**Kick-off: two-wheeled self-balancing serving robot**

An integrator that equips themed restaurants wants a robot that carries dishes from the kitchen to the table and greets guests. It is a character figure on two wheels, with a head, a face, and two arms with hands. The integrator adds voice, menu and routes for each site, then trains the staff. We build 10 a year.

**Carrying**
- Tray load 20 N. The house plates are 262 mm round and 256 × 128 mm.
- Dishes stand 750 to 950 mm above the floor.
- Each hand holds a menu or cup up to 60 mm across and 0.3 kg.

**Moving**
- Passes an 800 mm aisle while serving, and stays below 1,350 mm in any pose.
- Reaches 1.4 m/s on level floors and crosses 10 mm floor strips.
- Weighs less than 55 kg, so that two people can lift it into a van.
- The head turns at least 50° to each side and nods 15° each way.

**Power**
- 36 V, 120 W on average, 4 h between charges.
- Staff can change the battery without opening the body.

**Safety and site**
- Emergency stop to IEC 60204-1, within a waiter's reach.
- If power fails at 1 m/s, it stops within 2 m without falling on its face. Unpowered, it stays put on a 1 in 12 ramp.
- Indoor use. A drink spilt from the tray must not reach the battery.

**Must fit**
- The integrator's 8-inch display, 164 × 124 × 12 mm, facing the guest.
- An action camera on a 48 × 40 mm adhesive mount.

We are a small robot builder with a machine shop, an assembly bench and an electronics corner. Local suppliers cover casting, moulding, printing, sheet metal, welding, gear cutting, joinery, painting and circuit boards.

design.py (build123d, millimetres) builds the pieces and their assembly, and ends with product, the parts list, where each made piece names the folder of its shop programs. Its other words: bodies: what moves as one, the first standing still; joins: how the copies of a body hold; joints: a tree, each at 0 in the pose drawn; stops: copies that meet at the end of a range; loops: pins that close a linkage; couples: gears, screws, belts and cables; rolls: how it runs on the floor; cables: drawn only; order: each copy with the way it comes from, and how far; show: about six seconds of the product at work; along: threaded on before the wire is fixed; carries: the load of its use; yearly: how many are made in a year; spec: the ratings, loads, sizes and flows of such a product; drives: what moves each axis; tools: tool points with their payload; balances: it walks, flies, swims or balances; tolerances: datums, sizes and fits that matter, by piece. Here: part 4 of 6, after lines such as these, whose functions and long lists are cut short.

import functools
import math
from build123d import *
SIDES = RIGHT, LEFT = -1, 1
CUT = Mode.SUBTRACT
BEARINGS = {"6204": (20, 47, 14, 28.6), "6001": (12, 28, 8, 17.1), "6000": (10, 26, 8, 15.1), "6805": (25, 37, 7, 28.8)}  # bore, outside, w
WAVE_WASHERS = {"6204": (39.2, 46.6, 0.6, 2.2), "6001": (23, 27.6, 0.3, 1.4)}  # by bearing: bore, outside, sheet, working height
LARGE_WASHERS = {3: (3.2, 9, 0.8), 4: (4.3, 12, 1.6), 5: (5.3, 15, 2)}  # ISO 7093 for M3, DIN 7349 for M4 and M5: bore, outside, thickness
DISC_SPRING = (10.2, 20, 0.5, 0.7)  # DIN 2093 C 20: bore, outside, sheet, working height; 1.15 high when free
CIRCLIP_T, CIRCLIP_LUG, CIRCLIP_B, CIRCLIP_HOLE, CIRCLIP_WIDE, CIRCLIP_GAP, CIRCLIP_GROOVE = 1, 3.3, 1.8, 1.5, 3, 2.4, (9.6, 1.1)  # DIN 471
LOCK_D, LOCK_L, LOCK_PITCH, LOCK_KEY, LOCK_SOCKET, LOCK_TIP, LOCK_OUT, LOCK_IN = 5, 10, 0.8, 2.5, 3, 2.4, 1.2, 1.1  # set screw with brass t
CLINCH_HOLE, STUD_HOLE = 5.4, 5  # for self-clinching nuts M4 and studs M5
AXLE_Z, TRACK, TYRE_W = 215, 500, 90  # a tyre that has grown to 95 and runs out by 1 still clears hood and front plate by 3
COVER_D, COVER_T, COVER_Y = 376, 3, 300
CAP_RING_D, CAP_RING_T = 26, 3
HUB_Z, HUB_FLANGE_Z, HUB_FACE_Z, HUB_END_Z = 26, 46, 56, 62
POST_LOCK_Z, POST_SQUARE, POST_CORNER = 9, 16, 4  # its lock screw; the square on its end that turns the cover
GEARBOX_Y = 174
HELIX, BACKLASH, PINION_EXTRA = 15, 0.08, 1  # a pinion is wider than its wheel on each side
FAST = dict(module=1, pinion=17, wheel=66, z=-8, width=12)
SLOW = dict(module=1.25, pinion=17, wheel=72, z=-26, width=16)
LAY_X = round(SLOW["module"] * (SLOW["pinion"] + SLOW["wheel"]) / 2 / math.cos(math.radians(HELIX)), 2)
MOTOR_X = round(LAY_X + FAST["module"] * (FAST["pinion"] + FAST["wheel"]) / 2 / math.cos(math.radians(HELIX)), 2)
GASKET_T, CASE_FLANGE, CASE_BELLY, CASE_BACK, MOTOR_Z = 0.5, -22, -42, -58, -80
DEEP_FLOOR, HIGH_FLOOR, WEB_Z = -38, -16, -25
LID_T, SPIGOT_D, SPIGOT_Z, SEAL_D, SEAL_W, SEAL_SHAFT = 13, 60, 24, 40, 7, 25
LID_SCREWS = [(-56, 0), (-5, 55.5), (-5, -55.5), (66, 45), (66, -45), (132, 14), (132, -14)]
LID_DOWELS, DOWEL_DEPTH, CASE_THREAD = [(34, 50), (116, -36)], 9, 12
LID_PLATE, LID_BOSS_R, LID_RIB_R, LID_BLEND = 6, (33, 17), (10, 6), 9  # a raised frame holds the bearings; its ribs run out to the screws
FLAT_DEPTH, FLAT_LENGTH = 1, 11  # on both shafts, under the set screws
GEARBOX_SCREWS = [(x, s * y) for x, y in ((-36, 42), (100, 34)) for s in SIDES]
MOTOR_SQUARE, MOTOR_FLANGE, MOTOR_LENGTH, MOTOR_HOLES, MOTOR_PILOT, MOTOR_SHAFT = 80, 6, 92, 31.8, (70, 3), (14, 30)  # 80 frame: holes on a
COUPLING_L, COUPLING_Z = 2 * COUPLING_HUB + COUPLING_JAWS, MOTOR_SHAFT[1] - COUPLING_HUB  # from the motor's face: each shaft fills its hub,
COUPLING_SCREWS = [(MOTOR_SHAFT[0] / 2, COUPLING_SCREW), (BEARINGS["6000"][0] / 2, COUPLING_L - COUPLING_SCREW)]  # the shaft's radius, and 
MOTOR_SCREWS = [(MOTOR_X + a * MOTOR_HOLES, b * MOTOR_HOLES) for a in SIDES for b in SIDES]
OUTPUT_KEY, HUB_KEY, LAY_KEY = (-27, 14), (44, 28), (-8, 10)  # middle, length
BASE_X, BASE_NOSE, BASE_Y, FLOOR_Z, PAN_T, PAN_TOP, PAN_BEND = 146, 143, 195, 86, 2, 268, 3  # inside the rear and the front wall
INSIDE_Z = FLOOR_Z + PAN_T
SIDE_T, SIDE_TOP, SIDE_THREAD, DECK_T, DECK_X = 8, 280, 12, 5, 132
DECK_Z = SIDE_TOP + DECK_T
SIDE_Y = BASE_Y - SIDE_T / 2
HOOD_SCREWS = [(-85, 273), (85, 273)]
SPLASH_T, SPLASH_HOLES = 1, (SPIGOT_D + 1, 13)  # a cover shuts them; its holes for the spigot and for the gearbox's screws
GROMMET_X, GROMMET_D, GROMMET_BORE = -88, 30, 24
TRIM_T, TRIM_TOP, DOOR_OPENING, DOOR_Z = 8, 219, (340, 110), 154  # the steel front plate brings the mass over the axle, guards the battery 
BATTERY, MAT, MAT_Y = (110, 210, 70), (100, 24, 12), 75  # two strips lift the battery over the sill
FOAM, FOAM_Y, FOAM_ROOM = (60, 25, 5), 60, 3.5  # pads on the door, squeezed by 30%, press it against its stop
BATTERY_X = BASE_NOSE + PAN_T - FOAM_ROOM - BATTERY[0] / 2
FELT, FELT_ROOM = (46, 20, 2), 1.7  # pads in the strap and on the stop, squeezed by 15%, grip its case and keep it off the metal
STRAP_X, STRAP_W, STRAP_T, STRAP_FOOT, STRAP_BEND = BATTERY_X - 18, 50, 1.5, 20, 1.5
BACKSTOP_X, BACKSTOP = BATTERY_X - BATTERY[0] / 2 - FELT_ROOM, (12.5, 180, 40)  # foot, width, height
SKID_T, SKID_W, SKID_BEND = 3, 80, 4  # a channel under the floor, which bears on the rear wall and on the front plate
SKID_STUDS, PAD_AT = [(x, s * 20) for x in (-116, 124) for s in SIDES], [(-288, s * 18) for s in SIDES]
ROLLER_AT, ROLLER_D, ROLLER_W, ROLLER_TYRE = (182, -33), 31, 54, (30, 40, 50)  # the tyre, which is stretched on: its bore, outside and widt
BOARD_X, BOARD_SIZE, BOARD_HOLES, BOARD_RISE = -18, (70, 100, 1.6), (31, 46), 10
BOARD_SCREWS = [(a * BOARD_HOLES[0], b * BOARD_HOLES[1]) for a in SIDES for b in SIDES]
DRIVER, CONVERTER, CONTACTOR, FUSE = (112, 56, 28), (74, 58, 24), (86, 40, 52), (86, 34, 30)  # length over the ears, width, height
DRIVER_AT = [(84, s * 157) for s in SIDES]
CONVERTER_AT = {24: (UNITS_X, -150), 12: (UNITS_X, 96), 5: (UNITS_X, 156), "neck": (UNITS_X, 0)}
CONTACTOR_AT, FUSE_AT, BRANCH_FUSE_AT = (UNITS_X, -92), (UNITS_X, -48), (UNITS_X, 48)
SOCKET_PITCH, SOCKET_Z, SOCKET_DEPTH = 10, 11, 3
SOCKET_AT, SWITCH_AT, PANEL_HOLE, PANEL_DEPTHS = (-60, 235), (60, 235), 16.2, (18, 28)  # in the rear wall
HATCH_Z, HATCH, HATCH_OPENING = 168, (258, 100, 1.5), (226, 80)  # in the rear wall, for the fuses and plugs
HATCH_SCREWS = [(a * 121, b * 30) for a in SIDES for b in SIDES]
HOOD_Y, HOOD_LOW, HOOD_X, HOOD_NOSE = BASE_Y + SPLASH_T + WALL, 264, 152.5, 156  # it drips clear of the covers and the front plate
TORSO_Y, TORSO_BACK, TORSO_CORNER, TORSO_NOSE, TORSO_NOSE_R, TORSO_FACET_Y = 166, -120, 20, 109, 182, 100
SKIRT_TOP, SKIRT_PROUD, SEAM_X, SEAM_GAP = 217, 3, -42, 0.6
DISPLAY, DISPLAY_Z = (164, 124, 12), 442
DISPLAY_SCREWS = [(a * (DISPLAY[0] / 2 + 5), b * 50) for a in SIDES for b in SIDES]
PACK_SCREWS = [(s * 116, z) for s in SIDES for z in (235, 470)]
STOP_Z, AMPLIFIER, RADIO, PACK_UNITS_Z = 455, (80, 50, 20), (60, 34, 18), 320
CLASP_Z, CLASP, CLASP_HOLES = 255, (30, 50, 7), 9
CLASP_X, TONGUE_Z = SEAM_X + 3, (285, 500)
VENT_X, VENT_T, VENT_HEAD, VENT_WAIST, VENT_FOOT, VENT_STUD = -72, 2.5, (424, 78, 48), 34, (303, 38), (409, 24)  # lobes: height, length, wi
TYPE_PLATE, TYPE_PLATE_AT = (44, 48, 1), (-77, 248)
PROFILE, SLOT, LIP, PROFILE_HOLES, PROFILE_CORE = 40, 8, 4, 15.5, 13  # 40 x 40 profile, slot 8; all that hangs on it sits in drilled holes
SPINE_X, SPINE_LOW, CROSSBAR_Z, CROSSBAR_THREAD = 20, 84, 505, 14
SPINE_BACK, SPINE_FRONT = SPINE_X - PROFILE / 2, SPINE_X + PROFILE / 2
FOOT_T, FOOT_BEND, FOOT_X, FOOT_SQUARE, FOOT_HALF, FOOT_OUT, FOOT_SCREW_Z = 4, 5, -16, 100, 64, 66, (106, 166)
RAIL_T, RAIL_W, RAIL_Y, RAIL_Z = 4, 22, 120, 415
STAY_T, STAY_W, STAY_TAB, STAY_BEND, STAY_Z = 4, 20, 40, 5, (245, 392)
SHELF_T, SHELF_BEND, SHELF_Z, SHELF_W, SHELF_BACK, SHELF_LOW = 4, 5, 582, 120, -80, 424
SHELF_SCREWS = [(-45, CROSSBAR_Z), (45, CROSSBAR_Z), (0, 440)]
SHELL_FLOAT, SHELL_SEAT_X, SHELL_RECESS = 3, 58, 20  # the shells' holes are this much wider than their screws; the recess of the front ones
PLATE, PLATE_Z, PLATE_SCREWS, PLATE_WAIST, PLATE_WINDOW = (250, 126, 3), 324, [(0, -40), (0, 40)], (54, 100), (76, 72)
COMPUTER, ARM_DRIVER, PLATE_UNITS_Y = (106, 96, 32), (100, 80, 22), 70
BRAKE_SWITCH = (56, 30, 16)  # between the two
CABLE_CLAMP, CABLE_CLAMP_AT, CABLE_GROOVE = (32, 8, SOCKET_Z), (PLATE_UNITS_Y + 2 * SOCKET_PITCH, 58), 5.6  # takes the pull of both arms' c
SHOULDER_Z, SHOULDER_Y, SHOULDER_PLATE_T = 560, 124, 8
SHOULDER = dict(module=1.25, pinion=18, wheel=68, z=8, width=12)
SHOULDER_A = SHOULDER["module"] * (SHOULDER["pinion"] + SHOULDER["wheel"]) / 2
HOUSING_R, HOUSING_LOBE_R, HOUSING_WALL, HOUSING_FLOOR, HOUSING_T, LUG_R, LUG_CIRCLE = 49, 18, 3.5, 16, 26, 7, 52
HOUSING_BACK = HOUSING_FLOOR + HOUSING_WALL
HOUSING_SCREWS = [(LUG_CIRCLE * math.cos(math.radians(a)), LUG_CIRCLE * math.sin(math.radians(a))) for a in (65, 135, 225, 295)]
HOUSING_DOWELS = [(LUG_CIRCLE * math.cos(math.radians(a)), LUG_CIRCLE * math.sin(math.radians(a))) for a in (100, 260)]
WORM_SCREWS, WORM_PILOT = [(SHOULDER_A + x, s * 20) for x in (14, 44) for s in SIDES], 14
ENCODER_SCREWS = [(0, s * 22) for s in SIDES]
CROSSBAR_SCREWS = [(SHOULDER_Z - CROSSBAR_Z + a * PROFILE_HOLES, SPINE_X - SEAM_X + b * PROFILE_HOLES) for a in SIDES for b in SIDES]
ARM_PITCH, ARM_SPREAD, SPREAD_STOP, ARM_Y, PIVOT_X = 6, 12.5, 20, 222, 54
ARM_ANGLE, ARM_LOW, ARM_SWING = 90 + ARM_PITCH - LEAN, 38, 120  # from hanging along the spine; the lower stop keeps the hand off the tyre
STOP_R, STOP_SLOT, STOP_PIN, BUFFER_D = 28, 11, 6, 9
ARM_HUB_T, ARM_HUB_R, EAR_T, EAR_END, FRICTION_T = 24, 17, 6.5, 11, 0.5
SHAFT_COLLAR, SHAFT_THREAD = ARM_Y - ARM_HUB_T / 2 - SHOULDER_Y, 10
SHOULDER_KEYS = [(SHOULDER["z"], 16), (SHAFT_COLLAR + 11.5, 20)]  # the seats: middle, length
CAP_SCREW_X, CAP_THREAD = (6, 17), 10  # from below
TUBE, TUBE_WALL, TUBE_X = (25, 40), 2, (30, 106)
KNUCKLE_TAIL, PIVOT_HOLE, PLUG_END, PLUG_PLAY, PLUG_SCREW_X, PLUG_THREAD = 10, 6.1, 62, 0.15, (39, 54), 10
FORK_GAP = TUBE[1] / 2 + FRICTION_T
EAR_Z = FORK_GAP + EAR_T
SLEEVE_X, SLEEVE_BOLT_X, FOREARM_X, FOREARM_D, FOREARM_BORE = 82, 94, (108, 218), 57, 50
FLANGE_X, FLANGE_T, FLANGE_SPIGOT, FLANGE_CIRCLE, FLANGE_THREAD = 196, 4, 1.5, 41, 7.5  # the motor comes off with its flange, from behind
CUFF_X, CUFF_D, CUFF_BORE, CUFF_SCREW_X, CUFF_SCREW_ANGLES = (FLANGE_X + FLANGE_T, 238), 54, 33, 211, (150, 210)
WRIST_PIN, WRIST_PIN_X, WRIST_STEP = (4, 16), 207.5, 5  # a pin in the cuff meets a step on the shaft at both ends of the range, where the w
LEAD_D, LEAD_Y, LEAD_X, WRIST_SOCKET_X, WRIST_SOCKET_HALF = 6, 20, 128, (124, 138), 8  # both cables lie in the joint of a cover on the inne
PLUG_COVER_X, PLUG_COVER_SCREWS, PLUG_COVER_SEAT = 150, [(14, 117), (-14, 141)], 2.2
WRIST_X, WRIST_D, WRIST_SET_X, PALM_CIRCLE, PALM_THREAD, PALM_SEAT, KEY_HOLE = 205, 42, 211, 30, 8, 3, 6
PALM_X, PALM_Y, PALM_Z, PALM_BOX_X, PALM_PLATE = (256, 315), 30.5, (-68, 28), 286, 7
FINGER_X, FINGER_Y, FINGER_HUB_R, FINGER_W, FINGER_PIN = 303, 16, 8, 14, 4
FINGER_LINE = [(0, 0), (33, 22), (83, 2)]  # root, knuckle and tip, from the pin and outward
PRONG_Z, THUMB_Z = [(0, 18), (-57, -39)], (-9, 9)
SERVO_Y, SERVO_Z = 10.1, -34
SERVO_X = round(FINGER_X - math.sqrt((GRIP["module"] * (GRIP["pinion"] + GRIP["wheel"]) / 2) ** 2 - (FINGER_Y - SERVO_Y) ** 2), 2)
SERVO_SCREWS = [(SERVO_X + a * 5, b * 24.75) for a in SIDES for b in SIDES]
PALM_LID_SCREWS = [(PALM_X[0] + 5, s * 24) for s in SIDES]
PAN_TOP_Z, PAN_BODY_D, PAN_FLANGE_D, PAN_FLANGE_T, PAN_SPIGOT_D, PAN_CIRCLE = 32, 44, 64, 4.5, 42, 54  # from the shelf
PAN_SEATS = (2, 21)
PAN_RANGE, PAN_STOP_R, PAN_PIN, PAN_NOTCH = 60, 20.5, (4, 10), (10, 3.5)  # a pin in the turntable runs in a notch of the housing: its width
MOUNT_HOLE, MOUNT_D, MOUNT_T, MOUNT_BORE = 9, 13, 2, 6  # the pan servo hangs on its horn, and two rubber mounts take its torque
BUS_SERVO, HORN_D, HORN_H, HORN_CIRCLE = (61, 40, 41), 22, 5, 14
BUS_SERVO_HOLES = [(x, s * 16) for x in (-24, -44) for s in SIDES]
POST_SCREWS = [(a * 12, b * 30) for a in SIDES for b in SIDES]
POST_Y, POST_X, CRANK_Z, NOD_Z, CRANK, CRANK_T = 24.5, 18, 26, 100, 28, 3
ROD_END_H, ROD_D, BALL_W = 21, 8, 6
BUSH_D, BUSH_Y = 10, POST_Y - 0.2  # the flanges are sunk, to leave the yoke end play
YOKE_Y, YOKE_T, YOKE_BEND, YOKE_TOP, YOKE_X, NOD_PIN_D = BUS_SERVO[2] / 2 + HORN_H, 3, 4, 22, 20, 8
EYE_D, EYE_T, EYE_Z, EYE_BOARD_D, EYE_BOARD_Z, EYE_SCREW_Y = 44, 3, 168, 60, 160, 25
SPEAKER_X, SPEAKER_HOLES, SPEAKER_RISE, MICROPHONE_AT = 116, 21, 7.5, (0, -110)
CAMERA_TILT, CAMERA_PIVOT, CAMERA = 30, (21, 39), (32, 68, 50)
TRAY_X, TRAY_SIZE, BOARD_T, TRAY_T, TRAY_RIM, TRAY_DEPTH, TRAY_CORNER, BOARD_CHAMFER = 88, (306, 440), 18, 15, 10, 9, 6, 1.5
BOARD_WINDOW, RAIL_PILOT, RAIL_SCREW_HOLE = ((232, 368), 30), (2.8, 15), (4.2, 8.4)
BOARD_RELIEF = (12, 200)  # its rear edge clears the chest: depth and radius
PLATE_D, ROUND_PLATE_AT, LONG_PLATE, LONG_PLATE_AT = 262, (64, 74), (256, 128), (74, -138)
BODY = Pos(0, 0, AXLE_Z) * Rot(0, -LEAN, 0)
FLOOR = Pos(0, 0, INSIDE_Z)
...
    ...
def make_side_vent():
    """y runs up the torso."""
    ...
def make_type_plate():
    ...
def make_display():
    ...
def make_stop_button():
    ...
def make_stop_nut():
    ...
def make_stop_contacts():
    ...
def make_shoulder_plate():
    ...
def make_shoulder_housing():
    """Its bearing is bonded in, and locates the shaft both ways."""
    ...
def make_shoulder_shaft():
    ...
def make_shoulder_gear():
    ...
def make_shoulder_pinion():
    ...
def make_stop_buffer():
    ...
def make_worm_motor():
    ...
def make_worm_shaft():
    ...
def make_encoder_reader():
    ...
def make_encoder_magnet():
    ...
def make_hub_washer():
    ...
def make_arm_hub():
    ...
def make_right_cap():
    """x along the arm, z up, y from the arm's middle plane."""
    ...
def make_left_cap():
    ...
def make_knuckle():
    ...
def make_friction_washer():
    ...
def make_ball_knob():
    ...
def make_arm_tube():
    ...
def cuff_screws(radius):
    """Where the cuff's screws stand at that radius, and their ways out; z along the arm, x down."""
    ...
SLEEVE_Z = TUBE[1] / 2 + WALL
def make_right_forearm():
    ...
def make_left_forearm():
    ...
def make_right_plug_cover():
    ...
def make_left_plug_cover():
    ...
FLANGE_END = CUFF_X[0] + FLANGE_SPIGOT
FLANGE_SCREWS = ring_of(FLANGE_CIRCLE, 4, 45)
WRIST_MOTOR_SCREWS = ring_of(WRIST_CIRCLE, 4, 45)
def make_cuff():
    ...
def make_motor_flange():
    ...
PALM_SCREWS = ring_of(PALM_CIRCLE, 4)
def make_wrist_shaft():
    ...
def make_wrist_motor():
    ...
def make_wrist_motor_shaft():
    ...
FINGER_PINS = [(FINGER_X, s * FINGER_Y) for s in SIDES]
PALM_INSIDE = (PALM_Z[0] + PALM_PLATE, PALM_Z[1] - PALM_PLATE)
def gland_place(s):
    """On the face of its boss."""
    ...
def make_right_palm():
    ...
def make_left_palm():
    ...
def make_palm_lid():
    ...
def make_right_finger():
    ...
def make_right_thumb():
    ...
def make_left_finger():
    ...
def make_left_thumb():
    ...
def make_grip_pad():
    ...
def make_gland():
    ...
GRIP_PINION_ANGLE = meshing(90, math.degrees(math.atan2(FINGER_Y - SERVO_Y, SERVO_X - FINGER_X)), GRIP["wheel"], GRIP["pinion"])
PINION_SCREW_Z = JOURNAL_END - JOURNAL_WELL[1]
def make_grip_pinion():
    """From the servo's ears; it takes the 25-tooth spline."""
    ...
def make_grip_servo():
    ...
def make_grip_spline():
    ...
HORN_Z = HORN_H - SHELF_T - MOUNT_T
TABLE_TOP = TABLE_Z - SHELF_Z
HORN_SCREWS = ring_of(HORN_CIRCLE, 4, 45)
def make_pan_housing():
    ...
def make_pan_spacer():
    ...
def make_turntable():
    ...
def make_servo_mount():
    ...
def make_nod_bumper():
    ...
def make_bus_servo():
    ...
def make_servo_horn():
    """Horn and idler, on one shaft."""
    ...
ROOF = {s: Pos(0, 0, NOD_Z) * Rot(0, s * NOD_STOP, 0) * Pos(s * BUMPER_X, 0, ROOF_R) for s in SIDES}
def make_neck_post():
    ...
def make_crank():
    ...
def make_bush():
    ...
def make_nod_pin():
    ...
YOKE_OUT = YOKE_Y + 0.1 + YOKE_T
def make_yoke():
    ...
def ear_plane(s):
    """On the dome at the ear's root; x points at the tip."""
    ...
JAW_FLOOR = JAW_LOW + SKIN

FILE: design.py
def board_outline():
    depth, radius = BOARD_RELIEF
    with BuildSketch() as sketch:
        RectangleRounded(*TRAY_SIZE, TRAY_CORNER)
        with Locations((depth - radius - TRAY_SIZE[0] / 2, 0)):
            Circle(radius, mode=CUT)
    return sketch.sketch


def make_tray_board():
    with BuildPart() as board:
        extrude(board_outline(), BOARD_T)
        chamfer(board.edges().group_by(Axis.Z)[-1], BOARD_CHAMFER)
        extrude(rounded(*BOARD_WINDOW), BOARD_T, mode=CUT)
        with Locations(*at_z(TRAY_SCREWS, BOARD_T)):
            CounterSinkHole(*[d / 2 for d in RAIL_SCREW_HOLE], BOARD_T, 90)
    return board.part


def tray_well():
    return rounded([size - 2 * TRAY_RIM for size in TRAY_SIZE], 9)


def make_tray():
    with BuildPart() as tray:
        extrude(rounded(TRAY_SIZE, TRAY_CORNER), TRAY_T)
        extrude(tray_well().moved(Pos(0, 0, TRAY_T)), -TRAY_DEPTH, mode=CUT)
    return tray.part


def make_round_plate():
    r = PLATE_D / 2
    with BuildPart() as plate:
        revolve(polygon([(0, 0), (r - 50, 0), (r, 27), (r - 1, 30), (r - 51, 4), (0, 4)], [0, 60, 0, 0, 56, 0], Plane.XZ), Axis.Z)
    return plate.part


def make_long_plate():
    with BuildPart() as plate:
        for low, inset, mode in ((0, 0, Mode.ADD), (4, 4, CUT)):
            for z, less in ((low, 14), (19, 0)):
                with BuildSketch(Plane.XY.offset(z)):
                    RectangleRounded(LONG_PLATE[0] - 2 * (less + inset), LONG_PLATE[1] - 2 * (less + inset), 6)
            loft(mode=mode)
    return plate.part


# ---------------------------------------------------------------- Standard parts
def hex_socket(across, top, depth):
    with BuildSketch(Plane.XY.offset(top)) as sketch:
        RegularPolygon(across / 2, 6, major_radius=False)
    extrude(sketch.sketch, -depth, mode=CUT)


@functools.cache
def cap_screw(d, length):
    head, key = {3: (5.5, 2.5), 4: (7, 3), 5: (8.5, 4), 6: (10, 5), 8: (13, 6)}[d]
    with BuildPart() as screw:
        rod(d, -length, 0)
        rod(head, 0, d)
        hex_socket(key, d, 0.55 * d)
    return screw.part


@functools.cache
def button_screw(d, length):
    head, height, key = {3: (5.7, 1.65, 2), 4: (7.6, 2.2, 2.5), 5: (9.5, 2.75, 3), 6: (10.5, 3.3, 4), 8: (14, 4.4, 5)}[d]
    with BuildPart() as screw:
        turned([(0, -length), (d / 2, -length), (d / 2, 0), (head / 2, 0), (head / 2, 0.15 * height), (0.42 * head, 0.6 * height), (0.65 * key, height), (0, height)])
        hex_socket(key, height, 0.6 * height)
    return screw.part


@functools.cache
def countersunk_screw(d, length, head):
    with BuildPart() as screw:
        turned([(0, -length), (d / 2, -length), (d / 2, (d - head) / 2), (head / 2, 0), (0, 0)])
        hex_socket(0.6 * d, 0, 0.4 * d)
    return screw.part


def make_pan_head_screw():
    """M5 x 20, with a cross recess."""
    with BuildPart() as screw:
        turned([(0, -20), (2.5, -20), (2.5, 0), (4.75, 0), (4.75, 1.7), (2.85, 3.7), (0, 3.7)])
        block(-2.5, 2.5, -0.5, 0.5, 1.5, 3.7, CUT)
        block(-0.5, 0.5, -2.5, 2.5, 1.5, 3.7, CUT)
    return screw.part


@functools.cache
def tapping_screw(length):
    with BuildPart() as screw:
        turned([(0, -length), (0.3, -length), (1.45, 2.3 - length), (1.45, 0), (2.75, 0), (2.75, 1.4), (1.8, 2.4), (0, 2.4)])
        block(-1.5, 1.5, -0.3, 0.3, 1.2, 2.4, CUT)
        block(-0.3, 0.3, -1.5, 1.5, 1.2, 2.4, CUT)
    return screw.part


@functools.cache
def hex_nut(d, across, height):
    with BuildPart() as nut:
        with BuildSketch():
            RegularPolygon(across / 2, 6, major_radius=False)
            Circle(d / 2, mode=CUT)
        extrude(amount=height)
    return nut.part


@functools.cache
def lock_nut(d):
    across, height, collar, top = {3: (5.5, 2.4, 4.8, 4), 5: (8, 4.7, 7, 6.2), 6: (10, 5.2, 8.7, 7), 8: (13, 6.8, 11.3, 9.2)}[d]
    with BuildPart() as nut:
        add(hex_nut(d, across, height))
        rod(collar, height, top)
        bore(d, height, top)
    return nut.part


def make_lock_screw():
    up = (Align.CENTER, Align.CENTER, Align.MIN)
    with BuildPart() as screw:
        with Locations((0, 0, LOCK_OUT)):
            Cylinder(LOCK_D / 2, LOCK_L - LOCK_OUT, align=up)
        chamfer(screw.edges().filter_by(GeomType.CIRCLE), 0.6 * LOCK_PITCH)
        with Locations((0, 0, LOCK_OUT)):
            Cylinder(LOCK_TIP / 2, LOCK_IN, align=up, mode=Mode.SUBTRACT)
        with BuildSketch(Plane.XY.offset(LOCK_L)):
            RegularPolygon(LOCK_KEY / 2, 6, major_radius=False)
        extrude(amount=-LOCK_SOCKET, mode=Mode.SUBTRACT)
    return screw.part


def make_lock_tip():
    with BuildPart() as tip:
        Cylinder(LOCK_TIP / 2, LOCK_OUT + LOCK_IN, align=(Align.CENTER, Align.CENTER, Align.MIN))
        chamfer(tip.edges().sort_by(Axis.Z)[0], 0.08 * LOCK_TIP)
    return tip.part


def make_clinch_nut():
    with BuildPart() as nut:
        rod(7.9, 0, 2)
        rod(CLINCH_HOLE, -0.9, 0)
        bore(4, -0.9, 2)
    return nut.part


@functools.cache
def plain_pin(d, z0, z1):
    with BuildPart() as pin:
        rod(d, z0, z1)
    return pin.part


@functools.cache
def plain_ring(inner, outer, width):
    with BuildPart() as ring:
        rod(outer, 0, width)
        bore(inner, 0, width)
    return ring.part

@functools.cache
def wave_washer(name):
    inner, outer, sheet, height = WAVE_WASHERS[name]
    wave = (height - sheet) / 2
    rims = [Edge.make_spline([(x, y, wave + wave * math.cos(3 * math.atan2(y, x))) for x, y in ring_of(d, 36)], periodic=True) for d in (inner, outer)]
    with BuildPart() as washer:
        extrude(Face.make_surface_from_curves(*rims), sheet, dir=(0, 0, 1))
    return washer.part


def make_disc_spring():
    inner, outer, sheet, height = DISC_SPRING
    with BuildPart() as disc:
        turned([(outer / 2, 0), (outer / 2, sheet), (inner / 2, height), (inner / 2, height - sheet)])
    return disc.part


def make_circlip():
    inner, across = CIRCLIP_GROOVE[0] / 2, (CIRCLIP_GAP + CIRCLIP_WIDE) / 2
    down = math.sqrt((inner + CIRCLIP_LUG - CIRCLIP_HOLE) ** 2 - across**2)
    with BuildPart() as ring:
        with BuildSketch() as flat:
            with Locations((0, 0.2 * CIRCLIP_B)):
                Circle(inner + 0.8 * CIRCLIP_B)
            with Locations(*[(s * across, -0.6 * inner) for s in SIDES]):
                Rectangle(CIRCLIP_WIDE, inner + CIRCLIP_LUG, align=(Align.CENTER, Align.MAX))
            Circle(inner + CIRCLIP_LUG, mode=Mode.INTERSECT)
            Circle(inner, mode=CUT)
            Rectangle(CIRCLIP_GAP, inner + 2 * CIRCLIP_LUG, align=(Align.CENTER, Align.MAX), mode=CUT)
            fillet(flat.vertices(), 0.15 * CIRCLIP_B)
            with Locations(*[(s * across, -down) for s in SIDES]):
                Circle(CIRCLIP_HOLE / 2, mode=CUT)
        extrude(amount=CIRCLIP_T)
    return ring.part


def inner_ring(name):
    # A sealed ball bearing is drawn as two plain rings
    d, _, width, land = BEARINGS[name]
    return plain_ring(d, land, width)


def outer_ring(name):
    _, d, width, land = BEARINGS[name]
    return plain_ring(land + 0.2, d, width)


@functools.cache
def parallel_key(width, length, ends=SlotOverall):
    with BuildPart() as key:
        with BuildSketch():
            ends(length, width)
        extrude(amount=width)
    return key.part


# ---------------------------------------------------------------- Places
UP, DOWN, FORWARD, BACK = (0, 0, 1), (0, 0, -1), (1, 0, 0), (-1, 0, 0)
FLIP = Rot(180, 0, 0)


def heads(points, z, out=UP):
    return [seat((x, y, z), out) for x, y in points]


def both(frames, *places):
    """The same places on the right, then on the left."""
    return [frames[s] * place for s in SIDES for place in places]


def on(frame, places):
    return [frame * place for place in places]


def mesh_angle(stage, which, hand, extra=0):
    """Turns a helical gear so that a tooth lies on the line of centres in its middle plane."""
    return -twist(stage, which, hand) * (stage["width"] / 2 + extra)


LAY_ANGLE = mesh_angle(SLOW, "pinion", 1, PINION_EXTRA)
INPUT_ANGLE = meshing(LAY_ANGLE - mesh_angle(FAST, "wheel", 1), 0, FAST["wheel"], FAST["pinion"]) + mesh_angle(FAST, "pinion", -1, PINION_EXTRA)
LAY_TURN = INPUT_ANGLE % (360 / FAST["pinion"]) * FAST["pinion"] / FAST["wheel"]  # turns the train until the input shaft's flat faces the key holes
OUTPUT = {s: GEARBOX[s] * Rot(0, 0, mesh_angle(SLOW, "wheel", -1) - LAY_TURN * SLOW["pinion"] / SLOW["wheel"]) for s in SIDES}
LAY = {s: GEARBOX[s] * Pos(LAY_X, 0, 0) * Rot(0, 0, LAY_ANGLE + LAY_TURN) for s in SIDES}
INPUT = {s: GEARBOX[s] * Pos(MOTOR_X, 0, 0) for s in SIDES}
MOTOR = {s: GEARBOX[s] * Pos(MOTOR_X, 0, MOTOR_Z) for s in SIDES}
RIM = {s: OUTPUT[s] * Pos(0, 0, TRACK / 2 - GEARBOX_Y) for s in SIDES}
COVER = {s: GEARBOX[s] * Pos(0, 0, COVER_Y - GEARBOX_Y) for s in SIDES}
POST = {s: COVER[s] * Pos(0, 0, -POST_LENGTH) for s in SIDES}
POST_LOCK = seat((0, OUTPUT_LINE[-2][0], POST_LOCK_Z), (0, 1, 0))
SIDE = {s: Pos(0, s * SIDE_Y, 0) * OUTBOARD[RIGHT] for s in SIDES}
DECK = Pos(0, 0, SIDE_TOP)
BOARD = FLOOR * Pos(BOARD_X, 0, BOARD_RISE)
REAR_PANEL = [seat((-BASE_X - PAN_T, *at), BACK) for at in (SOCKET_AT, SWITCH_AT)]
HATCH_PLACE = Plane((-BASE_X - PAN_T, 0, HATCH_Z), (0, -1, 0), BACK).location
DOOR = Plane((BASE_NOSE + PAN_T, 0, 0), (0, 1, 0), FORWARD).location
ROLLER = SKID * Pos(ROLLER_AT[0], 0, ROLLER_AT[1]) * OUTBOARD[RIGHT]
FELTS = [*[FLOOR * Pos(STRAP_X, s * MAT_Y, STRAP_Z) * FLIP for s in SIDES], *[FLOOR * Pos(STRAP_X, s * STRAP_Y, MAT[2] + BATTERY[2] / 2) * OUTBOARD[-s] for s in SIDES],
         *[FLOOR * Plane((BACKSTOP_X, s * FOAM_Y, BACKSTOP[2] - FELT[1] / 2 - 1), (0, 1, 0), FORWARD).location for s in SIDES]]
FOOT_FACES = {s: [BODY * seat((SPINE_X, s * (PROFILE / 2 + FOOT_T), z), (0, s, 0)) for z in FOOT_SCREW_Z] for s in SIDES}
STAYS = [BODY * Pos(SPINE_X, s * PROFILE / 2, z) * Rot(90 - 90 * s, 0, 0) for z in STAY_Z for s in SIDES]
RAIL = BODY * Plane((SPINE_FRONT, 0, RAIL_Z), (0, 1, 0), FORWARD).location
FRONT_SEATS = [BODY * seat((SHELL_SEAT_X, y, z), FORWARD) for y, z in SHELL_SCREWS]
REAR_SEATS = [BODY * seat((TORSO_BACK, y, z), BACK) for y, z in STAY_SCREWS]
ELECTRONICS = BODY * Plane((SPINE_BACK, 0, PLATE_Z), (0, -1, 0), BACK).location
PLATE_UNITS = [ELECTRONICS * Pos(s * PLATE_UNITS_Y, 0, PLATE[2]) * Rot(0, 0, 90) for s in SIDES]
BRAKES = ELECTRONICS * Pos(0, 0, PLATE[2]) * Rot(0, 0, 90)
CLAMP = ELECTRONICS * Pos(*CABLE_CLAMP_AT, PLATE[2] + SOCKET_Z)
PACK_PLACES = [BODY * Plane((TORSO_BACK - 6, y, PACK_UNITS_Z), (0, 1, 0), BACK).location for y, _ in PACK_UNITS]
CHEST = BODY * Plane((DISPLAY_X, 0, DISPLAY_Z), (0, 1, 0), FORWARD).location
STOP = BODY * Plane((STOP_X - 1, 0, STOP_Z), (0, 1, 0), BACK).location
CLASPS = {s: BODY * Pos(CLASP_X, s * TORSO_Y, CLASP_Z) * OUTBOARD[s] for s in SIDES}


def flat_at(s, z):
    """For the flat pieces of a shoulder, which lie the same way round on both sides."""
    return BODY * Pos(SEAM_X, s * (SHOULDER_Y + z), SHOULDER_Z) * OUTBOARD[RIGHT] * Rot(0, 0, -90)


PINION = {s: SHOULDERS[s] * Pos(SHOULDER_A, 0, 0) * Rot(0, 0, meshing(-s * ARM_ANGLE, 0, SHOULDER["wheel"], SHOULDER["pinion"])) for s in SIDES}
WORM = {s: SHOULDERS[s] * Pos(SHOULDER_A, 0, -SHOULDER_PLATE_T) for s in SIDES}
WRIST = {s: ALONG[s] * Pos(0, 0, FLANGE_X) for s in SIDES}
GLANDS = {s: ARM[s] * gland_place(s).location for s in SIDES}
GRIP_SERVO = {s: ARM[s] * Pos(SERVO_X, s * SERVO_Y, SERVO_Z) * Rot(0, 0, 90 * s) for s in SIDES}
GRIP_PINION = {s: ARM[s] * Pos(SERVO_X, s * SERVO_Y, SERVO_Z) * Rot(0, 0, -s * GRIP_PINION_ANGLE) for s in SIDES}
PAN_SERVO = SHELF * Pos(0, 0, -SHELF_T - MOUNT_T) * Rot(0, 0, 90)
NOD_SERVO = NECK * Pos(0, -BUS_SERVO[2] / 2, CRANK_Z) * OUTBOARD[RIGHT]
CRANKS = {s: NECK * Pos(0, s * YOKE_Y, CRANK_Z) * OUTBOARD[s] for s in SIDES}
ROD_Y = YOKE_OUT + BALL_W / 2
RODS = {s: NECK * Pos(CRANK, s * ROD_Y, CRANK_Z) for s in SIDES}
ROD_ENDS = [FLIP, Pos(0, 0, NOD_Z - CRANK_Z)]
NOD = NECK * Pos(0, 0, NOD_Z)
EARS = {s: HEAD * ear_plane(s).location for s in SIDES}
EYE_BOARD = FACE * Pos(0, 0, EYE_BOARD_Z - 1.6)
SPEAKER = HEAD * Pos(SPEAKER_X, 0, JAW_FLOOR + SPEAKER_RISE)
CAMERA_AT = CAMERA_FOOT * Pos(CAMERA_PIVOT[0], 0, CAMERA_PIVOT[1])
TRAY = Pos(TRAY_X, 0, TRAY_Z)
WELL_Z = TRAY_Z + BOARD_T + TRAY_T - TRAY_DEPTH


def pad_place(s, out, low, high):
    """On the inner face of a finger's last joint."""
    knuckle, tip = [Vector(FINGER_X + x, out * (FINGER_Y + y), (low + high) / 2) for x, y in FINGER_LINE[1:]]
    inward = (tip - knuckle).cross(Vector(0, 0, out)).normalized()
    return ARM[s] * Plane((knuckle + tip) / 2 + inward * FINGER_W / 2, tip - knuckle, inward).location


def large_washer(size):
    return plain_ring(*LARGE_WASHERS[size])


def placed(places, piece):
    return [place * piece for place in places]


if __name__ == "__main__":
    assembly = Compound(children=[
        *placed([Pos()], make_pan()),  # Pan
        *placed(both(SIDE, Pos()), make_side_plate()),  # Side plate
        *placed([Pos(0, s * (BASE_Y + SPLASH_T / 2), 0) * OUTBOARD[RIGHT] for s in SIDES], make_splash_cover()),  # Splash cover
        *placed([DECK], make_deck()),  # Deck
        *placed(heads(PAN_HOLES[4], FLOOR_Z, DOWN), button_screw(4, 12)),  # Floor screw
        *placed([seat((-BASE_X - PAN_T, y, z), BACK) for y, z in WALL_SCREWS], button_screw(4, 12)),  # Wall screw
        *placed(heads(DECK_SCREWS, DECK_Z), button_screw(4, 12)),  # Deck screw
        *placed([DECK * Pos(GROMMET_X, 0, 0)], make_grommet()),  # Grommet
        *placed([DOOR], make_trim_weight()),  # Trim weight
        *placed(on(DOOR, heads(DOOR_SCREWS, TRIM_T)), button_screw(4, 20)),  # Trim screw
        *placed([SKID], make_skid()),  # Skid
        *placed(on(SKID, heads(PAD_AT, -SKID_T)), make_parking_foot()),  # Parking foot
        *placed(on(SKID, heads(PAD_AT, -SKID_T)), make_parking_foot_stud()),  # Parking foot stud
        *placed(on(SKID, heads(PAD_AT, 0)) + FOOT_FACES[LEFT], lock_nut(6)),  # Lock nut
        *placed([ROLLER], make_roller()),  # Roller
        *placed([ROLLER * Pos(0, 0, -ROLLER_TYRE[2] / 2)], plain_ring(*ROLLER_TYRE)),  # Roller tyre
        *placed([ROLLER], make_roller_pin()),  # Roller pin
        *placed([ROLLER * Pos(0, 0, z) for z in DRAG_PLATE_Z], make_drag_plate()),  # Drag plate
        *placed([ROLLER * Pos(0, 0, DRAG_SPRING_Z) * way_up * Pos(0, 0, -DISC_SPRING[3]) for way_up in (FLIP, Pos())], make_disc_spring()),  # Drag spring
        *placed([ROLLER * Pos(0, 0, ROLLER_GROOVE[0]) * Rot(0, 0, 90)], make_circlip()),  # Roller circlip
        *placed([ROLLER * seat((0, 0, s * SKID_W / 2), (0, 0, s)) for s in SIDES], button_screw(5, 12)),  # Roller screw, thread lock
        *placed(on(SKID, heads(SKID_STUDS, PAN_T, DOWN)), plain_pin(5, 0, 12)),  # Skid stud
        *placed(on(SKID, heads(SKID_STUDS, -SKID_T, DOWN)), lock_nut(5)),  # Skid nut
        *placed([seat(at, FORWARD) for at in HATCH_NUTS], make_clinch_nut()),  # Hatch nut
        *placed([HATCH_PLACE], make_hatch()),  # Hatch
        *placed(on(HATCH_PLACE, heads(HATCH_SCREWS, HATCH[2])), button_screw(4, 6)),  # Hatch screw
        *placed([FLOOR * Pos(BATTERY_X, s * MAT_Y, 0) for s in SIDES], make_battery_mat()),  # Battery mat
        *placed([FLOOR * Pos(BATTERY_X, 0, MAT[2])], make_battery()),  # Battery
        *placed([FLOOR * Pos(STRAP_X, 0, 0)], make_battery_strap()),  # Battery strap
        *placed([FLOOR * Pos(BACKSTOP_X, 0, 0)], make_battery_stop()),  # Battery stop
        *placed(FELTS, make_battery_felt()),  # Battery felt
        *placed([DOOR * Pos(s * FOAM_Y, INSIDE_Z + MAT[2] + BATTERY[2] / 2, -FOAM[2]) for s in SIDES], make_foam_pad()),  # Foam pad
        *placed([FLOOR * Pos(at) for at in DRIVER_AT], boxed_unit(DRIVER, 5)),  # Wheel driver
        *placed([FLOOR * Pos(CONVERTER_AT[24])], boxed_unit(CONVERTER, 4, top=True)),  # Converter 24 V
        *placed([FLOOR * Pos(CONVERTER_AT[12])], boxed_unit(CONVERTER, 4, top=True)),  # Converter 12 V
        *placed([FLOOR * Pos(CONVERTER_AT[5])], boxed_unit(CONVERTER, 4, top=True)),  # Converter 5 V
        *placed([FLOOR * Pos(CONVERTER_AT["neck"])], boxed_unit(CONVERTER, 4, top=True)),  # Neck converter
        *placed([FLOOR * Pos(CONTACTOR_AT)], boxed_unit(CONTACTOR, top=True)),  # Contactor
        *placed([FLOOR * Pos(FUSE_AT)], boxed_unit(FUSE, top=True)),  # Fuse
        *placed([FLOOR * Pos(BRANCH_FUSE_AT)], boxed_unit(FUSE, top=True)),  # Branch fuse
        *placed(heads(UNIT_SCREWS, INSIDE_Z + 2) + heads(HOLDER_SCREWS, INSIDE_Z + STRAP_T), cap_screw(3, 10)),  # Unit screw
        *placed(heads(UNIT_SCREWS + HOLDER_SCREWS, FLOOR_Z, DOWN), lock_nut(3)),  # Unit nut
        *placed([BOARD], make_balance_board()),  # Balance board
        *placed(on(BOARD, heads(BOARD_SCREWS, -BOARD_RISE)), hex_nut(3, 5.5, BOARD_RISE)),  # Standoff
        *placed(on(BOARD, heads(BOARD_SCREWS, -BOARD_RISE - PAN_T, DOWN) + heads(BOARD_SCREWS, BOARD_SIZE[2])), cap_screw(3, 6)),  # Board screw
        *placed(REAR_PANEL[:1], panel_socket(PANEL_DEPTHS[0])),  # Charge socket
        *placed(REAR_PANEL[1:], panel_socket(PANEL_DEPTHS[1])),  # Main switch
        *placed([p * Pos(0, 0, -PAN_T - 3) for p in REAR_PANEL], make_panel_nut()),  # Panel nut
        *placed([Pos()], make_right_hood()),  # Right hood
        *placed([Pos()], make_left_hood()),  # Left hood
        *placed([Pos()], make_hood_strip()),  # Hood strip
        *placed([seat((x, s * HOOD_Y, z), (0, s, 0)) for s in SIDES for x, z in HOOD_SCREWS], button_screw(4, 10)),  # Hood screw

        *placed(both(GEARBOX, Pos()), make_gear_case()),  # Gear case
        *placed(both(GEARBOX, Pos(0, 0, -GASKET_T)), make_gasket()),  # Gasket
        *placed(both(GEARBOX, Pos()), make_gear_lid()),  # Gear lid
        *placed(both(GEARBOX, *heads(LID_DOWELS, -GASKET_T - 8)), plain_pin(5, 0, 16)),  # Lid dowel
        *placed(both(GEARBOX, *heads(LID_SCREWS, LID_PLATE)), cap_screw(5, 16)),  # Lid screw
        *placed(both(GEARBOX, *heads(GEARBOX_SCREWS, LID_T + SIDE_T)), button_screw(6, 20)),  # Gearbox screw, thread lock
        *placed(both(GEARBOX, Pos(0, 0, SPIGOT_Z) * FLIP), make_shaft_seal()),  # Shaft seal
        *placed(both(OUTPUT, Pos()), make_output_shaft()),  # Output shaft
        *placed(both(OUTPUT, Pos(0, 0, SLOW["z"])), make_output_gear()),  # Output gear
        *placed(both(OUTPUT, key_place(20, OUTPUT_KEY[0])), parallel_key(6, OUTPUT_KEY[1])),  # Output key
        *placed(both(OUTPUT, Pos(0, 0, DEEP_FLOOR)), make_output_spacer()),  # Output spacer
        *placed(both(OUTPUT, Pos(0, 0, DEEP_FLOOR - 14), Pos()), inner_ring("6204")),  # Output bearing inner
        *placed(both(OUTPUT, Pos(0, 0, DEEP_FLOOR - 14), Pos()), outer_ring("6204")),  # Output bearing outer
        *placed(both(GEARBOX, Pos(0, 0, washer_seat("6204"))), wave_washer("6204")),  # Output wave washer
        *placed(both(OUTPUT, Pos(0, 0, HUB_Z) * FLIP), make_seal_sleeve()),  # Seal sleeve
        *placed(both(LAY, Pos()), make_lay_shaft()),  # Lay shaft
        *placed(both(LAY, Pos(0, 0, FAST["z"])), make_lay_gear()),  # Lay gear
        *placed(both(LAY, key_place(12, LAY_KEY[0])), parallel_key(4, LAY_KEY[1])),  # Lay key
        *placed(both(LAY, Pos(0, 0, -2)) + both(SHAFTS, Pos(), Pos(0, 0, face_of(SHOULDER)[1])), make_gear_spacer()),  # Gear spacer
        *placed(both(LAY, Pos(0, 0, DEEP_FLOOR - 8), Pos()), inner_ring("6001")),  # Lay bearing inner
        *placed(both(LAY, Pos(0, 0, DEEP_FLOOR - 8), Pos()), outer_ring("6001")),  # Lay bearing outer
        *placed(both(GEARBOX, Pos(LAY_X, 0, washer_seat("6001"))), wave_washer("6001")),  # Lay wave washer
        *placed(both(INPUT, Pos()), make_input_shaft()),  # Input shaft
        *placed(both(INPUT, Pos(0, 0, HIGH_FLOOR - 8), Pos()), inner_ring("6000")),  # Input bearing inner
        *placed(both(INPUT, Pos(0, 0, HIGH_FLOOR - 8), Pos()), outer_ring("6000")),  # Input bearing outer
        *placed(both(MOTOR, Pos(0, 0, COUPLING_Z)), make_coupling()),  # Coupling
        *placed(both(MOTOR, *[seat((r - FLAT_DEPTH + 6, 0, COUPLING_Z + z), FORWARD) for r, z in COUPLING_SCREWS]), plain_pin(4, -6, 0)),  # Coupling screw, thread lock
        *placed(both(MOTOR, Pos()), make_wheel_motor()),  # Wheel motor
        *placed(both(MOTOR, Pos()), make_wheel_motor_shaft()),  # Wheel motor shaft
        *placed(both(GEARBOX, *heads(MOTOR_SCREWS, MOTOR_Z - MOTOR_FLANGE, DOWN)), cap_screw(5, 16)),  # Motor screw, thread lock

        *placed(both(OUTPUT, key_place(20, HUB_KEY[0])), parallel_key(6, HUB_KEY[1])),  # Hub key
        *placed(both(OUTPUT, Pos()), make_wheel_hub()),  # Wheel hub
        *placed(both(POST, Pos()), make_cover_post()),  # Cover post
        *placed(both(POST, POST_LOCK), make_lock_screw()),  # Post lock screw
        *placed(both(POST, POST_LOCK), make_lock_tip()),  # Post lock tip
        *placed(both(RIM, Pos()), make_rim()),  # Rim
        *placed(both(RIM, Pos()), make_tyre()),  # Tyre
        *placed(both(OUTPUT, *heads(HUB_SCREWS, HUB_END_Z)), cap_screw(8, 16)),  # Wheel screw, thread lock
        *placed(both(COVER, Pos()), make_wheel_cover()),  # Wheel cover
        *placed(both(COVER, Pos(0, 0, COVER_T)), make_centre_ring()),  # Centre ring
        *placed(both(COVER, Pos(0, 0, COVER_T + CAP_RING_T)), button_screw(8, 16)),  # Centre screw

        *placed([BODY * Pos(SPINE_X, 0, SPINE_LOW)], make_spine()),  # Spine
        *placed([BODY * Pos(SPINE_X, 0, CROSSBAR_Z) * OUTBOARD[RIGHT]], make_crossbar()),  # Crossbar
        *placed([BODY * Pos(SPINE_X, 0, CROSSBAR_Z + CORE_FACE)], cap_screw(8, 45)),  # Tie screw, thread lock
        *placed([Pos(0, 0, DECK_Z)], make_right_foot()),  # Right foot
        *placed([Pos(0, 0, DECK_Z)], make_left_foot()),  # Left foot
        *placed(heads(FOOT_SCREWS, DECK_Z + FOOT_T), cap_screw(8, 20)),  # Foot bolt
        *placed(heads(FOOT_SCREWS, SIDE_TOP, DOWN), lock_nut(8)),  # Foot nut
        *placed(FOOT_FACES[RIGHT], cap_screw(6, 60)),  # Spine bolt
        *placed([BODY * seat((SPINE_BACK - SHELF_T, y, z), BACK) for y, z in SHELF_SCREWS] + on(ELECTRONICS, heads(PLATE_SCREWS, PLATE[2])), button_screw(6, 30)),  # Frame screw, thread lock
        *placed([stay * seat(at, (0, 1, 0)) for stay in STAYS for at in STAY_SINKS] + [RAIL * Pos(at) for at in RAIL_SINKS], countersunk_screw(4, 10, 8.96)),  # Bracket screw, thread lock
        *placed(STAYS, make_shell_stay()),  # Shell stay
        *placed([RAIL], make_shell_rail()),  # Shell rail
        *placed([BODY], make_neck_shelf()),  # Neck shelf
        *placed([ELECTRONICS], make_electronics_plate()),  # Electronics plate
        *placed(PLATE_UNITS[:1], boxed_unit(COMPUTER, 9)),  # Computer
        *placed(PLATE_UNITS[1:], boxed_unit(ARM_DRIVER, 7)),  # Arm driver
        *placed([BRAKES], boxed_unit(BRAKE_SWITCH, top=True)),  # Brake switch
        *placed(on(ELECTRONICS, heads(PLATE_THREADS, PLATE[2] + 2)), cap_screw(3, 6)),  # Plate screw, thread lock
        *placed([CLAMP * half * Pos(0, 0, -SOCKET_Z) for half in (Pos(), FLIP)], make_cable_clamp()),  # Cable clamp
        *placed([CLAMP * Pos(0, 0, SOCKET_Z)], cap_screw(3, 25)),  # Cable clamp screw

        *placed([BODY], make_front_shell()),  # Front shell
        *placed([BODY], make_rear_shell()),  # Rear shell
        *placed([BODY], make_back_lid()),  # Back lid
        *placed(FRONT_SEATS, large_washer(5)),  # Front shell washer
        *placed([p * Pos(0, 0, LARGE_WASHERS[5][2]) for p in FRONT_SEATS], make_pan_head_screw()),  # Front shell screw, thread lock
        *placed(REAR_SEATS, large_washer(4)),  # Rear shell washer
        *placed([p * Pos(0, 0, LARGE_WASHERS[4][2]) for p in REAR_SEATS], button_screw(4, 8)),  # Rear shell screw, thread lock
        *placed([BODY * seat((PACK_SEAT_X - 3, y, z), BACK) for y, z in PACK_SCREWS], tapping_screw(13)),  # Back lid screw
        *placed(both(CLASPS, Pos()), make_clasp()),  # Clasp
        *placed(both(CLASPS, *[Pos(s * CLASP_HOLES, 0, 2.5) for s in SIDES]), tapping_screw(9.5)),  # Clasp screw
        *placed([BODY * Plane((VENT_X, s * TORSO_Y, 0), (-s, 0, 0), (0, s, 0)).location for s in SIDES], make_side_vent()),  # Side vent
        *placed([BODY * Pos(TYPE_PLATE_AT[0], RIGHT * TORSO_Y, TYPE_PLATE_AT[1]) * OUTBOARD[RIGHT]], make_type_plate()),  # Type plate
        *placed([CHEST], make_display()),  # Display
        *placed(on(CHEST, heads(DISPLAY_SCREWS, -10, DOWN)), tapping_screw(9.5)),  # Display screw
        *placed(PACK_PLACES[:1], boxed_unit(AMPLIFIER, 4)),  # Amplifier
        *placed(PACK_PLACES[1:], boxed_unit(RADIO)),  # Radio
        *placed([BODY * seat((x - 2, y, z), BACK) for x, y, z in PACK_BOSSES], tapping_screw(9.5)),  # Pack screw
        *placed([STOP], make_stop_button()),  # Stop button
        *placed([STOP], make_stop_nut()),  # Stop button nut
        *placed([STOP], make_stop_contacts()),  # Stop button contacts

        *placed([flat_at(s, -SHOULDER_PLATE_T / 2) for s in SIDES], make_shoulder_plate()),  # Shoulder plate
        *placed([flat_at(s, 0) * p for s in SIDES for p in heads(CROSSBAR_SCREWS, 0, (0, 0, -s))], cap_screw(5, 20)),  # Crossbar screw
        *placed(both(SHOULDERS, Pos()), make_shoulder_housing()),  # Shoulder housing
        *placed(both(SHOULDERS, *heads(HOUSING_DOWELS, -SHOULDER_PLATE_T)), plain_pin(4, 0, 16)),  # Housing dowel
        *placed(both(SHOULDERS, *heads(HOUSING_SCREWS, HOUSING_BACK)), cap_screw(4, 25)),  # Housing screw
        *placed(both(SHOULDERS, Pos(-STOP_R, 0, HOUSING_T - 24)), plain_pin(STOP_PIN, 0, 24)),  # Stop pin
        *placed(both(SHOULDERS, Pos(-STOP_R, 0, HOUSING_FLOOR - 12)), make_stop_buffer()),  # Stop buffer
        *placed(both(SHAFTS, Pos()), make_shoulder_shaft()),  # Shoulder shaft

        *placed(both(SHAFTS, Pos(0, 0, -8), Pos(0, 0, HOUSING_FLOOR)), inner_ring("6001")),  # Shoulder bearing inner
        *placed(both(SHAFTS, Pos(0, 0, -8), Pos(0, 0, HOUSING_FLOOR)), outer_ring("6001")),  # Shoulder bearing outer
        *placed([flat_at(s, SHOULDER["z"]) * Rot(0, 0, ARM_ANGLE) for s in SIDES], make_shoulder_gear()),  # Shoulder gear
        *placed(both(SHAFTS, key_place(12, SHOULDER_KEYS[0][0])), parallel_key(4, SHOULDER["width"], Rectangle)),  # Shoulder key
        *placed(both(SHAFTS, key_place(12, SHOULDER_KEYS[1][0])), parallel_key(4, SHOULDER_KEYS[1][1])),  # Arm key
        *placed(both(PINION, Pos(0, 0, SHOULDER["z"])), make_shoulder_pinion()),  # Shoulder pinion
        *placed(both(WORM, Pos()), make_worm_motor()),  # Shoulder motor
        *placed(both(PINION, Pos(0, 0, -SHOULDER_PLATE_T)), make_worm_shaft()),  # Shoulder motor shaft
        *placed(both(SHOULDERS, *heads(WORM_SCREWS, 0)), cap_screw(4, 16)),  # Shoulder motor screw, thread lock
        *placed(both(SHAFTS, Pos(0, 0, -SHOULDER_PLATE_T)), make_encoder_magnet()),  # Encoder magnet
        *placed(both(SHOULDERS, Pos(0, 0, -SHOULDER_PLATE_T)), make_encoder_reader()),  # Encoder reader
        *placed(both(SHAFTS, Pos(0, 0, -SHOULDER_PLATE_T - 5) * FLIP, Pos(0, 0, SHAFT_COLLAR + ARM_HUB_T + 3)), button_screw(4, 12)),  # Shaft screw, thread lock
        *placed(both(SHOULDERS, *heads(ENCODER_SCREWS, -SHOULDER_PLATE_T - 3, DOWN)), cap_screw(3, 10)),  # Encoder screw
        *placed(both(ROOT, OUTBOARD[RIGHT]), make_arm_hub()),  # Arm hub
        *placed(both(SHAFTS, Pos(0, 0, SHAFT_COLLAR + ARM_HUB_T)), make_hub_washer()),  # Hub washer
        *placed([ROOT[RIGHT]], make_right_cap()),  # Right cap
        *placed([ROOT[LEFT]], make_left_cap()),  # Left cap
        *placed(both(ROOT, *[seat((x, 0, -EAR_Z - 4), DOWN) for x in CAP_SCREW_X]), cap_screw(4, 12)),  # Cap screw
        *placed(both(ROOT, Pos(PIVOT_X, 0, EAR_Z)), cap_screw(6, 65)),  # Pivot bolt
        *placed(both(ROOT, Pos(PIVOT_X, 0, -EAR_Z)), make_ball_knob()),  # Clamp knob
        *placed(both(ROOT, Pos(PIVOT_X, 0, -FORK_GAP), Pos(PIVOT_X, 0, TUBE[1] / 2)), make_friction_washer()),  # Friction washer

        *placed(both(ARM, Pos()), make_knuckle()),  # Knuckle
        *placed(both(ARM, Pos()), make_arm_tube()),  # Arm tube
        *placed(both(ARM, *[seat((x, 0, -TUBE[1] / 2), DOWN) for x in PLUG_SCREW_X]), button_screw(5, 10)),  # Tube screw
        *placed([ALONG[RIGHT]], make_right_forearm()),  # Right forearm
        *placed([ALONG[LEFT]], make_left_forearm()),  # Left forearm
        *placed([ALONG[RIGHT]], make_right_plug_cover()),  # Right plug cover
        *placed([ALONG[LEFT]], make_left_plug_cover()),  # Left plug cover
        *placed([ALONG[s] * seat((x, -s * (LEAD_Y + PLUG_COVER_SEAT), z), (0, -s, 0)) for s in SIDES for x, z in PLUG_COVER_SCREWS], tapping_screw(9.5)),  # Plug cover screw
        *placed(both(ARM, Pos(SLEEVE_BOLT_X, 0, SLEEVE_Z)), button_screw(5, 50)),  # Sleeve bolt, thread lock
        *placed(both(ARM, seat((SLEEVE_BOLT_X, 0, -SLEEVE_Z), DOWN)), hex_nut(5, 8, 4.7)),  # Sleeve nut
        *placed(both(ALONG, Pos()), make_cuff()),  # Cuff
        *placed(both(ALONG, *[seat(*p) for p in cuff_screws(FOREARM_D / 2 - 0.8)]), button_screw(3, 10)),  # Cuff screw
        *placed(both(ALONG, seat((FOREARM_BORE / 2 - 0.2, 0, WRIST_PIN_X), BACK)), plain_pin(WRIST_PIN[0], 0, WRIST_PIN[1])),  # Wrist stop pin
        *placed(both(ALONG, Pos()), make_motor_flange()),  # Motor flange
        *placed(both(ALONG, *heads(FLANGE_SCREWS, FLANGE_X, DOWN)), cap_screw(3, 10)),  # Flange screw, thread lock
        *placed([WRIST[s] * Rot(0, 0, 90 + 90 * s) for s in SIDES], make_wrist_motor()),  # Wrist motor
        *placed(both(WRIST, Pos()), make_wrist_motor_shaft()),  # Wrist motor shaft
        *placed(both(ALONG, *heads(WRIST_MOTOR_SCREWS, FLANGE_END)), button_screw(3, 10)),  # Wrist motor screw, thread lock
        *placed(both(ALONG, Pos(0, 0, CUFF_X[1] - 14), Pos(0, 0, CUFF_X[1] - 7)), inner_ring("6805")),  # Wrist bearing inner
        *placed(both(ALONG, Pos(0, 0, CUFF_X[1] - 14), Pos(0, 0, CUFF_X[1] - 7)), outer_ring("6805")),  # Wrist bearing outer
        *placed(both(ALONG, Pos()), make_wrist_shaft()),  # Wrist shaft
        *placed(both(ALONG, seat((-11, 0, WRIST_SET_X), BACK)), plain_pin(4, -8, 0)),  # Set screw, thread lock
        *placed([ARM[RIGHT]], make_right_palm()),  # Right palm
        *placed([ARM[LEFT]], make_left_palm()),  # Left palm
        *placed(both(ALONG, *heads(PALM_SCREWS, PALM_X[0] + PALM_SEAT)), button_screw(3, 10)),  # Palm screw, thread lock
        *placed(both(GLANDS, Pos()), make_gland()),  # Cable gland
        *placed(both(ARM, Pos()), make_palm_lid()),  # Palm lid
        *placed(both(ARM, *heads(PALM_LID_SCREWS, PALM_INSIDE[1] + 2.5)), tapping_screw(9.5)),  # Palm lid screw
        *placed(both(GRIP_SERVO, Pos()), make_grip_servo()),  # Grip servo
        *placed(both(GRIP_PINION, Pos()), make_grip_spline()),  # Grip servo output
        *placed(both(ARM, *heads(SERVO_SCREWS, SERVO_Z + 2.5)), tapping_screw(9.5)),  # Grip servo screw
        *placed(both(GRIP_PINION, Pos()), make_grip_pinion()),  # Grip pinion
        *placed(both(GRIP_PINION, Pos(0, 0, PINION_SCREW_Z)), cap_screw(3, 45)),  # Pinion screw, thread lock
        *placed(both(ARM, *heads(FINGER_PINS, PALM_INSIDE[0] - 5)), plain_pin(FINGER_PIN, 0, 90)),  # Finger pin
        *placed([ARM[RIGHT] * Pos(FINGER_X, -FINGER_Y, 0)], make_right_finger()),  # Right finger
        *placed([ARM[RIGHT] * Pos(FINGER_X, FINGER_Y, 0)], make_right_thumb()),  # Right thumb
        *placed([ARM[LEFT] * Pos(FINGER_X, FINGER_Y, 0)], make_left_finger()),  # Left finger
        *placed([ARM[LEFT] * Pos(FINGER_X, -FINGER_Y, 0)], make_left_thumb()),  # Left thumb
        *placed([pad_place(s, out, *level) for s in SIDES for out, level in ((s, PRONG_Z[0]), (s, PRONG_Z[1]), (-s, THUMB_Z))], make_grip_pad()),  # Grip pad

        *placed([PAN_SERVO, NOD_SERVO], make_bus_servo()),  # Neck servo
        *placed([PAN_SERVO, NOD_SERVO], make_servo_horn()),  # Neck servo horn
        *placed(on(SHELF, heads(PAN_SERVO_SCREWS, 0)), make_servo_mount()),  # Servo mount
        *placed(on(SHELF, heads(PAN_SERVO_SCREWS, MOUNT_T, DOWN)), plain_ring(3.2, MOUNT_BORE, SHELF_T + 2 * MOUNT_T)),  # Mount sleeve
        *placed(on(SHELF, heads(PAN_SERVO_SCREWS, MOUNT_T)), large_washer(3)),  # Mount washer
        *placed(on(SHELF, heads(PAN_SERVO_SCREWS, MOUNT_T + LARGE_WASHERS[3][2])), button_screw(3, 14)),  # Pan servo screw, thread lock
        *placed([SHELF], make_pan_housing()),  # Pan housing
        *placed(on(SHELF, heads(PAN_SCREWS, PAN_FLANGE_T)), cap_screw(3, 8)),  # Pan housing screw, thread lock
        *placed([SHELF * Pos(0, 0, z) for z in PAN_SEATS], inner_ring("6805")),  # Pan bearing inner
        *placed([SHELF * Pos(0, 0, z) for z in PAN_SEATS], outer_ring("6805")),  # Pan bearing outer
        *placed([SHELF * Pos(0, 0, PAN_SEATS[0] + 7)], make_pan_spacer()),  # Pan spacer
        *placed([SHELF], make_turntable()),  # Turntable
        *placed([SHELF * Pos(-PAN_STOP_R, 0, TABLE_TOP - 1 - PAN_PIN[1])], plain_pin(PAN_PIN[0], 0, PAN_PIN[1])),  # Pan stop pin
        *placed(on(SHELF, heads(HORN_SCREWS, HORN_Z + 4)), cap_screw(3, 8)),  # Turntable screw, thread lock
        *placed([NECK], make_neck_post()),  # Neck post
        *placed([NECK * ROOF[s] * Rot(180, 0, 0) for s in SIDES], make_nod_bumper()),  # Nod bumper
        *placed(on(NECK, heads(POST_SCREWS, 4)), cap_screw(4, 10)),  # Post screw, thread lock
        *placed([NECK * seat((x, s * POST_Y, CRANK_Z + z), (0, s, 0)) for s in SIDES for x, z in BUS_SERVO_HOLES], button_screw(3, 8)),  # Nod servo screw
        *placed(both(CRANKS, Pos()), make_crank()),  # Crank
        *placed(both(CRANKS, *heads(HORN_SCREWS, CRANK_T)), button_screw(3, 6)),  # Crank screw, thread lock
        *placed([NOD * Pos(0, s * BUSH_Y, 0) * OUTBOARD[s] for s in SIDES], make_bush()),  # Nod bush
        *placed([NOD * OUTBOARD[RIGHT]], make_nod_pin()),  # Nod pin
        *placed([NOD], make_yoke()),  # Yoke
